**Kick-off: insulated battery clamp, positive side**

Our charger and tester customers want a spring clamp that goes on a battery terminal with one hand, stays there and comes off again. We sell it without a lead, and the buyer fits his own. Plan for 500,000 a year.

**Use**
- It grips tapered battery posts of 13, 14.7, 17.9 and 19.5 mm base diameter, and M6 to M10 studs, from the side or from above.
- It holds by itself, on greasy posts too: at least 15 N on any post and 10 N on a stud.
- The mouth opens at least 30 mm. Full opening takes no more than 45 N in the middle of the grip.
- It survives 5,000 openings, damp, grease and smears of battery acid.

**Electrical**
- 12 V systems, with peaks of 100 A for 3 seconds.
- Nothing live may touch a flat body panel when the clamp rests against it, closed or on a post.
- It must be recognisable at a glance as the positive clamp.

**Lead**
- Up to 6 mm², with a 4.8 mm jacket, fitted with common hand tools.
- The lead gets tugged: 50 N along it and 25 N across.

**Size and cost**
- Closed, it fits our 110 x 75 x 30 mm pack insert and weighs no more than 45 g.
- Aim for 0.60 euros ex works, assembled.

**Our shop**
We make small electrical accessories. The budget covers at most five new production tools. Final assembly is by hand at benches with powered screwdrivers; there is no press or riveting station.

The designer's answer:

**How much spring the post and the hand allow**

1. **Set the torque first.** The hardest post to hold is the 13 mm one taken from above, at the jaw tips. With the tips about 36 mm from the pivot, 15 N needs about 540 N mm. The hand sets the upper limit: 45 N at about 27 mm from the pivot gives 1,200 N mm at full opening.

2. **Two levers that do not cross, closed by a spring.** Crossed levers, as in pliers, grip only while squeezed, or need a latch. Here squeezing opens the mouth and letting go closes it.

3. **Plastic levers with metal jaws.** Levers pressed from 1 mm steel would each be about 95 x 34 mm when flat, or 25 g. The pair alone would break the 45 g limit, and would still need insulating.

4. **Pivot nearer the nose.** Each lever is 96 mm long, with 38 mm ahead of the pivot and 58 mm behind. The front teeth meet 36.8 mm from the pivot. With the pivot in the middle, the same spring would give only (35 + 15)° x 11.5 / 47 = 12 N on the 13 mm post. The levers swing 55.7° before their tails meet, so the mouth opens 2 x 36.8 x sin 27.9° = 34.4 mm.

5. **A torsion spring round the pivot.** A compression spring between the handles would have its ends swung through 55.7° against each other and would stand in the lead's way. The coil leaves the handles free.

6. **2 mm wire, 13.5 mm mean coil diameter, about five turns.** The rate is about 11.5 N mm a degree. The spring is wound 38° at rest, of which about 35° remains once the coil settles on the pin. Full opening takes 90.7° x 11.5 = 1,043 N mm, a bending stress of 1,330 MPa. Wire of 1.8 mm would see 1,820 MPa at that torque, too near the wire's strength of about 2,000 MPa.

**A pivot that closes without a press**

7. **Ears between discs.** The lower lever's side walls rise into two ears. The upper lever carries two 18.3 mm discs outside them, with a 0.4 mm gap. This keeps the levers in line, and both can be 18 mm wide.

8. **A snap pin.** A riveted steel pin needs a station we don't have. A moulded pin goes in by hand: a head seats in one disc and two barbed prongs spring out behind a lip in the other. Each barb overlaps the lip by 0.45 mm. Flats on the head stop the pin turning in the upper lever, so the ears run on it and nothing rubs on the barbs.

9. **Stepped diameters.** The shank is 10 mm, the slim end 6.2 mm and the tip 5.6 mm. The tip enters the first disc's 10.1 mm hole with over 2 mm to spare all round, and a cone then draws levers and coil into line.

**Jaws that bite and carry current**

10. **Copper-plated steel, 1 mm thick.** Solid brass conducts better, but costs several times as much per kilo, and the cost aim decides against it. The same jaw serves both levers, which saves a die. Only the lower one is wired.

11. **Teeth for two directions.** Five teeth on each side wall take a post from the side. Four front teeth take it from above. Their middle gap, 4.8 mm wide and 1 mm deep, centres the post. The front teeth of the two jaws meet tip to tip and form the closed stop, so thin studs are held too.

**Getting the buyer's lead in and keeping it there**

12. **Crimp, stops and eye.** The jaw ends in an open barrel with one pair of wings for the strands and one for the jacket. A pull along the lead goes through the jaw into two stops in the lever, 0.15 mm behind it. A closed eye near the tail takes side pulls. The lead runs between ribs about 6 mm apart, under the coil.

13. **One screw per jaw.** With the clamp open, a 4.5 mm screwdriver passes the upper jaw and reaches the lower screw. The upper nose would stand 0.6 mm in its way, so it has a notch in the middle, 7 mm wide and 1.9 mm deep. The screw hole is blind, with 1 mm of plastic left under it.

**Plastic for warmth, load and colour**

14. **Red glass-filled polyester (PBT-GF30) for the levers.** Polypropylene resists acid better, but creeps more under a spring that never rests and beside a warm jaw. Nylon would save about 3 g, but battery acid attacks it. PBT bears smears of the acid at room temperature, and damp does not soften it. The pin is unfilled PBT, because its prongs must bend: they strain about 4% as the barbs pass the lip, which it bears for a single push.

**Making**

- *Levers:* injection moulded in red, parted along the rim, with 2 mm side walls and 1.5 mm end walls, 1° of draft on the sides and 3° on the ends. One stepped sliding pin forms both holes of the lower lever. The upper needs a slide for each disc. A post in the mould, rising through a window in the back, forms the lower lever's eye.
- *Jaws, 1,000,000 a year:* progressive die, tumbled, then plated after forming so that the cut edges are covered. The tray's bends have a 0.75 mm inside radius, with reliefs where they meet, and the barrel's 0.5 mm.
- *Pin:* moulded lying in the parting plane. Blades form the slot and a slide the hollow.
- *Spring:* bent and coiled from spring wire, zinc-plated and baked.
- *Bought:* two 2.5 x 6 mm thread-forming screws for plastics (WN 1412).
- *New tools:* three moulds and one die.

**Assembly**

1. Lay a jaw in each lever and drive its screw.
2. Set the lower lever open side up and lay in the spring, coil on its saddle and foot in its bay.
3. Press the upper lever down against the spring until the holes roughly line up.
4. Push the pin through until both barbs click and the head lies in its pocket.
5. Open the clamp once; check that it returns and the front teeth meet.

**Check against the brief**

The model does not yet include one change required below before release: its tooth rows are not hollowed.

- *Grip on posts, 15 N:* met. The worst case is 13 mm from above: (35 + 19)° x 11.5 / 36 = 17 N. A 19.5 mm post from the side gets 34 N.
- *Grip on studs, 10 N:* met, 13 N on M6 at the tips.
- *Holding on greasy posts:* missed for the 17.9 and 19.5 mm posts from the side. The tooth rows then form a wedge of about 25° and 29°, open to the front, and a smooth, greased post can slip out. Smaller posts, and all posts from above, are to be tested. Before release, the tooth rows must be hollowed so that they close in front of the post, with the shape worked out for every post and stud and tried on greased posts; this costs some of the 34 N.
- *Mouth, 30 mm:* met, 34.4 mm.
- *Hand force, 45 N:* met, 1,043 / 26.7 = 39 N at the middle finger groove, or 21 N at 50 mm from the pivot.
- *5,000 openings:* to be tested. Stress at the inside of the coil reaches about 1,490 MPa.
- *Damp and grease:* to be tested.
- *Acid:* to be tested on smeared clamps. Nylon would miss this, since it does not bear lasting contact and smears would have to be wiped off, which the brief does not allow for; the levers and pin are PBT, which bears them. The test must cover the spring too, as the acid eats its zinc.
- *100 A for 3 s:* to be tested. The jaw's neck, 4 x 1 mm, carries 25 A/mm² and warms about 22 K a second, or 66 K. The crimp and tooth contacts are unknown. This is a clamp for short peaks.
- *Nothing live on panels:* met when closed, with the teeth at least 2.1 mm behind the noses, and with a 19.5 mm post at the middle teeth, just under 1.4 mm. With that post pushed right in, noses 1 mm shorter would leave a margin of about 0.1 mm, less than the 0.15 mm by which the jaw can sit off centre on its screw. These leave 0.1 + 1 - 0.15 = about 0.9 mm, and about 0.8 mm when held fully open. The upper nose's notch does not matter to a flat panel, which rests on either side of it. All this is to be tested against a panel.
- *Positive marking:* met, both levers and the pin are red.
- *Lead size and fitting:* met. The eye is about 5 mm each way, and the 4.4 mm tail notch pinches a 4.8 mm jacket slightly. The buyer must tie the handles together and take the jaw out to crimp it, with the strands doubled back to fill their wings.
- *Tug, 50 N along:* to be tested, since it hangs on the buyer's crimp. The neck sees only 12.5 MPa.
- *Pull, 25 N across:* to be tested. The bar over the eye sees at most about 46 MPa.
- *Pack insert:* met, 100 x 65 x 25.8 mm, including the pin's head, which stands 1 mm proud.
- *Mass, 45 g:* met, 42 g.
- *Five tools, no press:* met, with four tools and a hand-fitted pin.
- *0.60 euros:* not costed.
- *Weak spot:* the slotted end of the pin carries half the pivot load for as long as the clamp is on a post. I estimate 17 MPa, about a third of the 55 MPa at which unfilled PBT yields; how far the pin and the levers creep is to be tested.

design.py (build123d, millimetres) builds the pieces and their assembly, and ends with product, the parts list, where each made piece names the folder of its shop programs. Its other words: bodies: what moves as one, the first standing still; joins: how the copies of a body hold; joints: a tree, each at 0 in the pose drawn; stops: copies that meet at the end of a range; springs: their two ends; order: each copy with the way it comes from, and how far; show: about six seconds of the product at work; yearly: how many are made in a year; spec: the ratings, loads, sizes and flows of such a product.

FILE: design.py
"""Insulated battery clamp: two levers on a snap pin, two toothed jaws and a torsion spring."""
from math import atan2, cos, degrees, radians, sin, tan

from build123d import *


# Levers. Origin on the pivot, x toward the tail, z toward the open side.
closed_angle = 29.5  # between the backs of the two levers
nose_x, tail_x = -38, 58  # the noses keep the live teeth off a flat panel
nose_z, tail_z, back_z = -12.3, -13.5, -20
jaw_slope, handle_slope = 7.5, 10.5  # of the rim
width = 18  # at the pivot
wall, end_wall, floor_t, floor_r, root_r = 2, 1.5, 2.1, 0.7, 0.4
side_draft, end_draft, rib_draft = 1, 3, 0.5
end_r, edge_r = 2.5, 1.6
finger_grooves, groove_x, groove_pitch = 3, 26.7, 10
groove_r, groove_depth, groove_blend = 6, 0.9, 2.5
ear_r, ear_slope, ear_chamfer = 7.2, 85, 0.5
flank_r, front_flank, rear_flank = 6, 68, 60  # slopes up to the ear, tangent to flank_r about the pivot
lower_blends, upper_blends = (4.5, 3), (2.5, 1.5)  # rim to flank, front and rear
notch_r, notch_slope = 7.6, 33  # clears the lower lever's ear
disc_d, disc_edge = 18.3, 0.4
disc_t, disc_gap, recess_depth = 3, 0.4, 1.5
seat_z, rib_t, rear_rib_x, nose_rib_y = -13.4, 1, -18.5, 2.2  # ribs that carry the jaw
stop_w, stop_z, stop_play = 3.6, -10.2, 0.15  # ribs behind the jaw that take the pull of the lead
screw_x = -30.3  # a 4.5 mm screwdriver passes the other jaw when the clamp is open
driver_w, driver_z = 7, -14.2  # notch in the upper lever's nose that lets it through
boss_d, pilot_d, pilot_depth, pilot_mouth = 5, 2.1, 5.6, 2.6
guide_l, guide_h, guide_play = 10, 2.2, 0.4  # ribs beside and behind the spring's foot
saddle_l, saddle_z, saddle_r = 9, -7.5, 8.5  # ribs that hold the coil in line for the pin
eye_x, eye_z, eye_t = 42.5, -11.3, 1.6  # cross wall with a closed eye for the 4.8 mm jacket of a 6 mm2 lead
eye_h, eye_r, window_l, window_w = 5, 2, 3.8, 5.8  # the eye, and the window in the back under it
cable_w, cable_z = 4.4, -15  # notch that leads it out of the tail

# Jaw, in the lever's coordinates
sheet_t, bend_r = 1, 0.75
jaw_w, front_w = 13.2, 9.6
bite_r, front_lean = 36.8, 28  # the front teeth meet this far from the pivot
front_tooth_h, front_tip_w = 0.8, 0.5
post_gap_w, post_gap_h = 4.8, 1  # a post taken from above lies in the middle gap, on two teeth of each jaw
side_teeth, tooth_pitch, tooth_h, tooth_slope, tooth_r = 5, 3.9, 1.3, 10.5, 0.5
first_tooth, chin_slope, tray_end_x = (-32.9, -9.35), 50, -16.5
relief, corner_r = 0.5, 0.4  # where bends meet
barrel_x, wing_l, wing_z = -13, 4, -8.3  # wings for the strands, which are doubled back
grip_l, grip_z, wing_gap = 2.5, -7.5, 1.5  # wings for the jacket
neck_w, neck_l, barrel_r, screw_hole_d = 4, 1.2, 0.5, 2.8

# Pin
pin_d, pin_play, slot_w = 6.2, 0.3, 1.1
tip_d, lead_l = 5.6, 0.6  # the barbs' lead-in
waist_w, lip_w, ramp_l, prong_l = 5.1, 5.3, 0.8, 9  # two flats behind the barbs, and the lip that lies in them
shank_d, cone_l, core_d = 10, 3, 6  # the coil's arbor; its cone draws the levers and the coil into line
head_d, head_w, head_t, end_play = 13, 11, 2, 0.3  # the head's flats set the slot upright
seat_play, pocket_depth, pocket_draft = 0.1, 1, 15  # its seat in the far disc

# Spring; preload is the angle through which it is wound with the jaws closed.
wire_d, coil_d, coils, coil_pitch = 2, 13.5, 5, 2.1
leg_angle, knee_r, foot_l, preload = 22, 4, 6, 38

# Screw
screw_d, screw_l, screw_pitch, screw_head_d, screw_head_h = 2.5, 6, 1.12, 4.4, 1.7

floor_z = back_z + floor_t
hole_d, bearing_d = pin_d + pin_play, shank_d + pin_play
face_y = width / 2 + disc_gap + disc_t
lip_y, head_y = recess_depth - face_y, face_y - pocket_depth
grip_x = barrel_x + wing_l + wing_gap
wings = (barrel_x, barrel_x + wing_l, wing_z), (grip_x, grip_x + grip_l, grip_z)
barrel_end_x = grip_x + grip_l
open_angle = closed_angle + 2 * degrees(atan2(-tail_z, tail_x))
pivot = Pos(0, 0, -back_z)
turn_over = Rot(0, -closed_angle, 0) * Rot(180, 0, 0)


def polar(r, angle):
    return Vector(r * cos(radians(angle)), r * sin(radians(angle)))


def meet(p, p_angle, q, q_angle):
    """Where two lines cross, each given by a point and an angle."""
    p, across = Vector(p), polar(1, q_angle + 90)
    return p + polar((Vector(q) - p).dot(across) / polar(1, p_angle).dot(across), p_angle)


def nearest(vertices, point):
    return vertices.sort_by_distance(point)[0]


# The jaw's front wall: its inner face runs from the heel up to the bite
bite = polar(bite_r, 180 + closed_angle / 2)
heel = meet(bite, 90 + front_lean, (0, seat_z + sheet_t), 0)
front_bend = 90 - front_lean
front_setback = bend_r * tan(radians(front_bend / 2))
front_straight = (bite - heel).length - front_setback
tray_x = heel.X + front_setback
wall_z = seat_z + sheet_t + bend_r

# The spring's lower leg: from the coil down to the knee, then along the floor
wrap = coils * 360 + 180 - closed_angle - 2 * leg_angle
leg_y = coil_pitch * wrap / 720
leg_root = polar(coil_d / 2, 270 - leg_angle)
knee = meet(leg_root, -leg_angle, (0, floor_z + wire_d / 2), 0)
toe = knee + Vector(foot_l, 0)
guide_y, ridge_x = leg_y - wire_d / 2 - guide_play - rib_t / 2, toe.X + guide_play + rib_t / 2


def trough(side, end, bottom, corner, edge, grooves=0):
    """A lever's drafted, rounded body before the rim is cut, set in by side, end and bottom."""
    low, lean = back_z + bottom, tan(radians(end_draft))
    with BuildPart() as body:
        with BuildSketch(Plane.XZ) as outline:
            Polygon(*[(tail_x - end + (z - tail_z) * lean, z) for z in (low, disc_d)],
                    *[(nose_x + end - (z - nose_z) * lean, z) for z in (disc_d, low)], align=None)
            if grooves:
                with Locations((groove_x, low + groove_depth - groove_r)), GridLocations(groove_pitch, 0, grooves, 1):
                    Circle(groove_r, mode=Mode.SUBTRACT)
                fillet(outline.vertices().group_by(Axis.Y)[0].sort_by(Axis.X)[1:-1], groove_blend)
            feet = outline.vertices().group_by(Axis.Y)[0].sort_by(Axis.X)
            fillet([feet[0], feet[-1]], corner)
        extrude(amount=width, both=True)
        with BuildSketch(Plane.YZ):
            Polygon(*[(way * (width / 2 - side + z * tan(radians(side_draft))), z)
                      for way, z in ((1, low - 1), (1, disc_d), (-1, disc_d), (-1, low - 1))], align=None)
        extrude(amount=2 * tail_x, both=True, mode=Mode.INTERSECT)
        sides = body.faces().sort_by(Axis.Y)
        fillet([e for face in (sides[0], sides[-1]) for e in face.edges() if e.center().Z < disc_d - 1], edge)
    return body.part


def outer_body():
    return trough(0, 0, 0, end_r, edge_r, finger_grooves)


def below_rim(margin, notched):
    """All that lies under the rim, to margin beyond the lever. The rim rises into the ears, or is notched for them."""
    front, rear = polar(flank_r, 90 + front_flank), polar(flank_r, 90 - rear_flank)
    front_root = meet((nose_x, nose_z), jaw_slope, front, front_flank)
    rear_root = meet((tail_x, tail_z), -handle_slope, rear, -rear_flank)
    peak = meet(front, front_flank, rear, -rear_flank)
    left, right, low = nose_x - margin, tail_x + margin, back_z - margin
    with BuildPart() as below:
        with BuildSketch(Plane.XZ) as rim:
            Polygon((left, low), (right, low), (right, tail_z), (tail_x, tail_z), rear_root, peak,
                    front_root, (nose_x, nose_z), (left, nose_z), align=None)
            for corner, radius in zip((peak, front_root, rear_root), (flank_r, *(upper_blends if notched else lower_blends))):
                fillet(nearest(rim.vertices(), corner), radius)
            if notched:
                tip = Vector(0, -notch_r / cos(radians(notch_slope)))
                Polygon(tip, tip + polar(disc_d, notch_slope), (0, disc_d), tip + polar(disc_d, 180 - notch_slope),
                        align=None, mode=Mode.SUBTRACT)
                fillet(nearest(rim.vertices(), tip), notch_r)
            else:
                tip = Vector(0, ear_r / cos(radians(ear_slope)))
                Polygon(tip, *[meet(tip, way * ear_slope, (0, back_z), 0) for way in (1, -1)], align=None)
                fillet(nearest(rim.vertices(), tip), ear_r)
        extrude(amount=width / 2 + margin, both=True)
    return below.part


def disc_plane():
    """The drafted inner face of the disc on +y, looking outward."""
    return Plane((0, width / 2 + disc_gap, 0), x_dir=(1, 0, 0), z_dir=(0, 1, -tan(radians(rib_draft))))


def shell(notched):
    """What both levers share: the channel with its jaw seat, spring guides and cable notch."""
    with BuildPart() as ribs:
        with BuildSketch(Plane.XY.offset(seat_z)) as seat:
            with Locations(((screw_x + barrel_end_x) / 2, 0)):
                SlotOverall(barrel_end_x - screw_x, rib_t)
            with Locations((screw_x, 0), (rear_rib_x, 0)):
                Rectangle(rib_t, width)
            with Locations((screw_x, 0)):
                Circle(boss_d / 2)
                with GridLocations(0, 2 * nose_rib_y, 1, 2):
                    Rectangle(screw_x - nose_x, rib_t, align=(Align.MAX, Align.CENTER))
            middle = seat.vertices().filter_by_position(Axis.Y, -boss_d, boss_d)
            fillet(middle.filter_by_position(Axis.X, tray_x, tray_end_x), floor_r)
        extrude(amount=back_z - seat_z, taper=-rib_draft)
        with BuildSketch(Plane.XY.offset(stop_z)):
            with Locations((tray_end_x + stop_play + rib_t / 2, 0)), GridLocations(0, width, 1, 2):
                SlotOverall(2 * stop_w, rib_t, rotation=90)
        extrude(amount=back_z - stop_z, taper=-rib_draft)
        with BuildSketch(Plane.XY.offset(floor_z + guide_h)):
            with Locations((ridge_x, 0)):
                Rectangle(rib_t, width)
                Rectangle(rib_t, 2 * guide_y, mode=Mode.SUBTRACT)
            with Locations((ridge_x + (rib_t - guide_l) / 2, 0)), GridLocations(0, 2 * guide_y, 1, 2):
                SlotOverall(guide_l, rib_t)
        extrude(amount=-guide_h - 1, taper=-rib_draft)
        if not notched:  # the lower lever also has the coil's saddle and the wall for the lead's eye
            with BuildSketch(Plane.XY.offset(saddle_z)):
                with GridLocations(0, 2 * guide_y, 1, 2):
                    SlotOverall(saddle_l, rib_t)
            extrude(amount=back_z - saddle_z, taper=-rib_draft)
            Cylinder(saddle_r, width, rotation=(90, 0, 0), mode=Mode.SUBTRACT)
            with BuildSketch(Plane.XY.offset(eye_z)):
                with Locations((eye_x, 0)):
                    Rectangle(eye_t, width)
            extrude(amount=back_z - eye_z, taper=-rib_draft)
    with BuildPart() as room:
        add(trough(wall, end_wall, floor_t, floor_r + 0.1, floor_r))
        add(ribs.part, mode=Mode.SUBTRACT)
        fillet(room.edges(Select.NEW), root_r)
    with BuildPart() as lever:
        add(outer_body())
        add(room.part, mode=Mode.SUBTRACT)
        add(below_rim(wall, notched), mode=Mode.INTERSECT)
        with BuildSketch(Plane.YZ.offset(tail_x)):
            with Locations((0, cable_z)):
                Circle(cable_w / 2)
                Rectangle(cable_w, cable_w, align=(Align.CENTER, Align.MIN))
        extrude(amount=-2 * wall, mode=Mode.SUBTRACT)
        with Locations((screw_x, 0, seat_z)):
            CounterSinkHole(pilot_d / 2, pilot_mouth / 2, pilot_depth)
    return lever.part


def lead_eye():
    """The opening of the eye, which rises from a window in the back."""
    with BuildPart() as eye:
        with BuildSketch(Plane.XY.offset(back_z)):
            with Locations((eye_x, 0)):
                Rectangle(window_l, window_w)
        extrude(amount=floor_t + eye_h, taper=end_draft)
        fillet(eye.edges().filter_by(Axis.X).group_by(Axis.Z)[-1], eye_r)
    return eye.part


def stepped_bore(wide_d, small_d, y):
    """The way of the pin from the far face: wide_d for its shank, then a cone down to small_d at y."""
    step = (wide_d - small_d) / 2
    with BuildPart() as bore:
        with BuildSketch():
            Polygon((0, y), (small_d / 2, y), (wide_d / 2, y + step), (wide_d / 2, face_y), (0, face_y), align=None)
        revolve(axis=Axis.Y)
    return bore.part


def ear_holes():
    """The far ear turns on the pin's shank, the near one on its slim end."""
    with BuildPart() as holes:
        add(stepped_bore(bearing_d, hole_d, wall - width / 2 - ear_chamfer))
        with BuildSketch(Plane.XZ):
            Circle(hole_d / 2)
        extrude(amount=face_y)
    return holes.part


def disc_holes():
    """The pin's seat, as fitted: a pocket for the head in the far disc, a lip and a recess for the barbs in the near one."""
    with BuildPart() as holes:
        add(stepped_bore(shank_d + seat_play, lip_w, disc_t - face_y - ramp_l))
        with BuildSketch(Plane.XZ.offset(-head_y)):
            Circle((head_d + pin_play) / 2)
            Rectangle(2 * head_d, head_w + pin_play, mode=Mode.INTERSECT)
        extrude(amount=-pocket_depth, taper=-pocket_draft)
        with BuildSketch(Plane.XZ):
            Circle(hole_d / 2)
            Rectangle(lip_w, 2 * hole_d, mode=Mode.INTERSECT)
        extrude(amount=-lip_y)
        with BuildSketch(Plane.XZ.offset(face_y)):
            Circle(hole_d / 2)
        extrude(amount=-recess_depth)
    return holes.part


def make_lower_lever():
    """Its two ears stand in the plane of the side walls and turn on the pin. It takes the lead."""
    with BuildPart() as lever:
        add(shell(notched=False))
        add([ear_holes(), lead_eye()], mode=Mode.SUBTRACT)
    return lever.part


def make_upper_lever():
    """Its two discs stand outside the side walls, cover the ears and hold the pin. It is fitted turned over."""
    with BuildPart() as disc:
        with BuildSketch(Plane.XZ.offset(-face_y)):
            Circle(disc_d / 2)
        extrude(amount=disc_t + disc_gap + wall / 2)
        fillet(disc.edges().sort_by(Axis.Y)[-1], disc_edge)
        root = disc.part & below_rim(face_y, notched=True)
        split(bisect_by=disc_plane())
        add(root)
    with BuildPart() as lever:
        add([shell(notched=True), disc.part, disc.part.mirror(Plane.XZ)])
        add(turn_over * disc_holes(), mode=Mode.SUBTRACT)
        with Locations((nose_x, 0, driver_z)):
            Box(4 * end_wall, driver_w, 4 * end_wall, align=(Align.CENTER, Align.CENTER, Align.MIN), mode=Mode.SUBTRACT)
    return lever.part


def side_edge():
    """The free edge of a jaw's side wall from front to rear, as (x, z, radius)."""
    tips = [Vector(first_tooth) + polar(k * tooth_pitch, tooth_slope) for k in range(side_teeth)]
    roots = [tip - polar(tooth_pitch / 2, tooth_slope) - polar(tooth_h, 90 + tooth_slope) for tip in tips]
    chin = meet(tips[0], chin_slope, (0, wall_z + 2 * corner_r), 0)
    edge = [(tray_x + relief, wall_z + corner_r / 2, 0), (chin.X, chin.Y, corner_r), (tips[0].X, tips[0].Y, tooth_r)]
    for root, tip in zip(roots[1:], tips[1:]):
        edge += [(root.X, root.Y, corner_r), (tip.X, tip.Y, tooth_r)]
    return edge + [(tray_end_x, tips[-1].Y - tooth_h / 2, corner_r)]


def front_edge():
    """The four front teeth as (y, height over the bite, radius). They meet those of the other jaw tip to tip."""
    inner, outer = post_gap_w / 2 + front_tip_w, front_w / 2 - front_tip_w
    half = [(post_gap_w / 2, 0, corner_r), (inner, 0, corner_r), ((inner + outer) / 2, -front_tooth_h, corner_r),
            (outer, 0, corner_r), (front_w / 2, 0, 0)]
    return [(-y, h, r) for y, h, r in half[::-1]] + [(0, -post_gap_h, corner_r)] + half


def rounded_polygon(points):
    """A face from (u, v, radius) corners."""
    with BuildSketch() as face:
        with BuildLine():
            Polyline(*[p[:2] for p in points], close=True)
        make_face()
        for u, v, radius in points:
            if radius:
                fillet(nearest(face.vertices(), (u, v)), radius)
    return face.sketch


def channel(outside, radius, walls):
    """A folded U that stands on the seat; walls is its outline from the side, as (x, z, radius)."""
    with BuildPart() as fold:
        with BuildSketch(Plane.YZ):
            with Locations((0, seat_z)):
                RectangleRounded(outside, -2 * seat_z, radius + sheet_t, align=(Align.CENTER, Align.MIN))
            with Locations((0, seat_z + sheet_t)):
                RectangleRounded(outside - 2 * sheet_t, -2 * seat_z, radius, align=(Align.CENTER, Align.MIN), mode=Mode.SUBTRACT)
        extrude(amount=nose_x)
        outline = rounded_polygon([(walls[0][0], seat_z, 0), *walls, (walls[-1][0], seat_z, 0)])
        extrude(Plane.XZ * outline, outside, both=True, mode=Mode.INTERSECT)
    return fold.part


def make_jaw():
    """A toothed tray for battery posts of 13 to 19.5 mm, with an open crimp barrel for the lead's strands and jacket."""
    tray = channel(jaw_w, bend_r, side_edge())
    barrel = [channel(neck_w + 2 * (barrel_r + sheet_t), barrel_r, [(x0, z, corner_r), (x1, z, corner_r)]) for x0, x1, z in wings]
    teeth = rounded_polygon([(front_w / 2, -front_straight, 0), (-front_w / 2, -front_straight, 0), *front_edge()])
    front = Plane((bite.X, 0, bite.Y), x_dir=(0, 1, 0), z_dir=(cos(radians(front_lean)), 0, sin(radians(front_lean))))
    with BuildPart() as jaw:
        add([tray, *barrel])
        with BuildSketch(Plane.XY.offset(seat_z)):
            Polygon((tray_x, 0), (barrel_end_x, 0), (barrel_end_x, neck_w / 2), (barrel_x - neck_l, neck_w / 2),
                    (tray_end_x, front_w / 2), (tray_x, front_w / 2), align=None)
            mirror(about=Plane.XZ)
        extrude(amount=sheet_t)
        revolve(jaw.faces().filter_by(Axis.X).sort_by(Axis.X)[0], Axis((tray_x, 0, wall_z), (0, 1, 0)), front_bend)
        extrude(front * teeth, sheet_t, dir=-front.z_dir)
        with Locations((screw_x, 0, seat_z + sheet_t)):
            Hole(screw_hole_d / 2)
    return jaw.part


def pin_core():
    """The hollow in the pin's shank, open at the head."""
    floor_y = prong_l + wall - face_y
    with BuildPart() as core:
        with BuildSketch(Plane.XZ.offset(-floor_y)):
            Circle(core_d / 2)
        extrude(amount=floor_y - head_y - head_t, taper=-side_draft)
        fillet(core.edges().sort_by(Axis.Y)[0], floor_r)
    return core.part


def make_pin():
    """Along y, with the head on +y and the prongs on -y."""
    catch_y, cone_y, top_y = lip_y - end_play, wall - width / 2 + end_play, head_y + head_t
    with BuildPart() as pin:
        with BuildSketch():
            Polygon((0, -face_y), (tip_d / 2, -face_y), (pin_d / 2, lead_l - face_y), (pin_d / 2, cone_y),
                    (shank_d / 2, cone_y + cone_l), (shank_d / 2, head_y), (head_d / 2, head_y),
                    (head_d / 2, top_y), (0, top_y), align=None)
        revolve(axis=Axis.Y)
        fillet(pin.edges().filter_by(GeomType.CIRCLE).sort_by(Axis.Y)[-1], disc_edge)
        Box(2 * head_d, 2 * top_y, head_w, mode=Mode.INTERSECT)
        add(pin_core(), mode=Mode.SUBTRACT)
        # The flats behind the barbs, and the slot between the prongs
        with BuildSketch():
            Polygon((waist_w / 2, catch_y), (hole_d / 2, catch_y), (hole_d / 2, -width / 2),
                    (waist_w / 2, -width / 2 - ramp_l), align=None)
            mirror(about=Plane.YZ)
        extrude(amount=pin_d, both=True, mode=Mode.SUBTRACT)
        with BuildSketch():
            with Locations((0, -face_y)):
                SlotOverall(2 * prong_l, slot_w, rotation=90)
        extrude(amount=shank_d, both=True, taper=-rib_draft, mode=Mode.SUBTRACT)
    return pin.part


def make_spring():
    """In the lower lever's coordinates, as it sits with the jaws closed."""
    # The coil is drawn centred; in use it settles onto the pin and gives up about 3 degrees of preload
    start = Vector(leg_root.X, -leg_y, leg_root.Y)
    with BuildLine() as leg:
        FilletPolyline((toe.X, -leg_y, toe.Y), (knee.X, -leg_y, knee.Y), start, radius=knee_r)
    steps = 24 * coils
    turns = [(polar(coil_d / 2, 270 - leg_angle - wrap * k / steps), leg_y * (2 * k / steps - 1)) for k in range(steps + 1)]
    ways = polar(1, 180 - leg_angle), polar(1, closed_angle + leg_angle)
    with BuildPart() as spring:
        with BuildLine() as path:
            add([leg.wire(), turn_over * leg.wire()])
            Spline(*[(p.X, y, p.Y) for p, y in turns], tangents=[(t.X, 0, t.Y) for t in ways], tangent_scalars=(1, 1))
        with BuildSketch(Plane((toe.X, -leg_y, toe.Y), z_dir=(-1, 0, 0))):
            Circle(wire_d / 2)
        sweep(path=path.wire())
    return spring.part


def make_screw():
    """Blunt thread-forming screw for plastics, pan head (WN 1412): 5 mm, two diameters, stand in the boss"""
    with BuildPart() as screw:
        Cylinder(screw_d / 2, screw_l, align=(Align.CENTER, Align.CENTER, Align.MAX))
        Cylinder(screw_head_d / 2, screw_head_h, align=(Align.CENTER, Align.CENTER, Align.MIN))
        chamfer(screw.edges().sort_by(Axis.Z)[0], screw_pitch / 4)
        fillet(screw.edges().sort_by(Axis.Z)[-1], screw_head_h / 2)
    return screw.part


lower, upper = pivot, pivot * turn_over
screw_seat = Pos(screw_x, 0, seat_z + sheet_t)

if __name__ == "__main__":
    jaw, screw = make_jaw(), make_screw()
    assembly = Compound(children=[
        lower * make_lower_lever(),  # Lower lever-1
        upper * make_upper_lever(),  # Upper lever-1
        lower * jaw,  # Jaw-1
        upper * jaw,  # Jaw-2
        lower * screw_seat * screw,  # Screw-1
        upper * screw_seat * screw,  # Screw-2
        pivot * make_spring(),  # Spring-1
        pivot * make_pin(),  # Pin-1
    ])

spring_tips = [list((place * Pos(toe.X, -leg_y, toe.Y)).position) for place in (lower, upper)]
middle_tooth = Vector(first_tooth) + polar(side_teeth // 2 * tooth_pitch, tooth_slope)
knock = polar(1, closed_angle / 2 - 90)
upper_out = [sin(radians(closed_angle)), 0, -cos(radians(closed_angle))]
red = "#f5392e plastic"

product = {
    "name": "Insulated battery clamp",
    "yearly": 500000,
    "pieces": {
        "Lower lever": {"folder": "lower_lever", "material": "PBT-GF30", "finish": red},
        "Upper lever": {"folder": "upper_lever", "material": "PBT-GF30", "finish": red},
        "Jaw": {"folder": "jaw", "material": "steel DC01", "finish": "copper"},
        "Pin": {"folder": "pin", "material": "PBT", "finish": red},
        "Spring": {"folder": "spring", "material": "spring steel", "finish": "zinc steel"},  # stress-relieved music wire
        "Screw": {"bought": "thread-forming screw for plastics WN 1412 K25x6", "material": "steel", "finish": "zinc steel",
                  "threads": [{"male": True, "d": screw_d, "pitch": -screw_pitch, "from": [0, 0, 0], "to": [0, 0, -screw_l]}]},
    },

    "bodies": {"lower": ["Lower lever-1", "Jaw-1", "Screw-1"], "upper": ["Upper lever-1", "Jaw-2", "Screw-2", "Pin-1"]},
    "joins": [["Pin-1", "Upper lever-1", "snap"]],
    "joints": [{"name": "squeeze", "type": "hinge", "on": "lower", "moves": "upper",
                "at": list(pivot.position), "axis": [0, 1, 0], "range": [0, open_angle]}],
    "stops": [{"joint": "squeeze", "at": 0, "between": ["Jaw-1", "Jaw-2"]},
              {"joint": "squeeze", "at": open_angle, "between": ["Lower lever-1", "Upper lever-1"]}],
    "springs": [{"copy": "Spring-1", "from": ["lower", spring_tips[0]], "to": ["upper", spring_tips[1]]}],

    "order": [
        {"put": ["Lower lever-1"]},
        {"put": ["Jaw-1"], "from": [0, 0, 1], "travel": 20},
        {"put": ["Screw-1"], "from": [0, 0, 1], "travel": 20},
        {"put": ["Spring-1"], "from": [0, 0, 1], "travel": 30},
        {"group": "upper half", "steps": [
            {"put": ["Upper lever-1"]},
            {"put": ["Jaw-2"], "from": upper_out, "travel": 20},
            {"put": ["Screw-2"], "from": upper_out, "travel": 20}]},
        # The spring is drawn as fitted; in fact this step winds it through its preload
        {"put": ["@upper half"], "from": [-v for v in upper_out], "travel": 40},
        {"put": ["Pin-1"], "from": [0, 1, 0], "travel": 30},
    ],
    "show": [{"move": {"squeeze": open_angle}, "seconds": 1.8}, {"move": {"squeeze": 0}, "seconds": 1.2},
             {"move": {"squeeze": 40}, "seconds": 1.5}, {"move": {"squeeze": 0}, "seconds": 1.5}],
    # Rated 100 A for a few seconds. The buyer unscrews the lower jaw, crimps the lead to it and screws it back.
    "spec": {"size": [100, None, 65], "grams": 42, "volts": 12, "amps": 100, "loads": [
        # The bite on a battery post, a tug along and across the lead, and the knock when the clamp snaps shut
        {"on": "Jaw-1", "newtons": 34, "way": [0, 0, -1], "at": [middle_tooth.X, jaw_w / 2, middle_tooth.Y - back_z]},
        {"on": "Jaw-1", "newtons": 60, "way": [1, 0, 0], "at": [barrel_x, 0, seat_z + sheet_t - back_z]},
        {"on": "Lower lever-1", "newtons": 30, "way": [0, 0, 1], "at": [eye_x, 0, floor_t + eye_h]},
        {"on": "Jaw-1", "newtons": 200, "way": [knock.X, 0, knock.Y], "at": [bite.X, 0, bite.Y - back_z]}]},
}
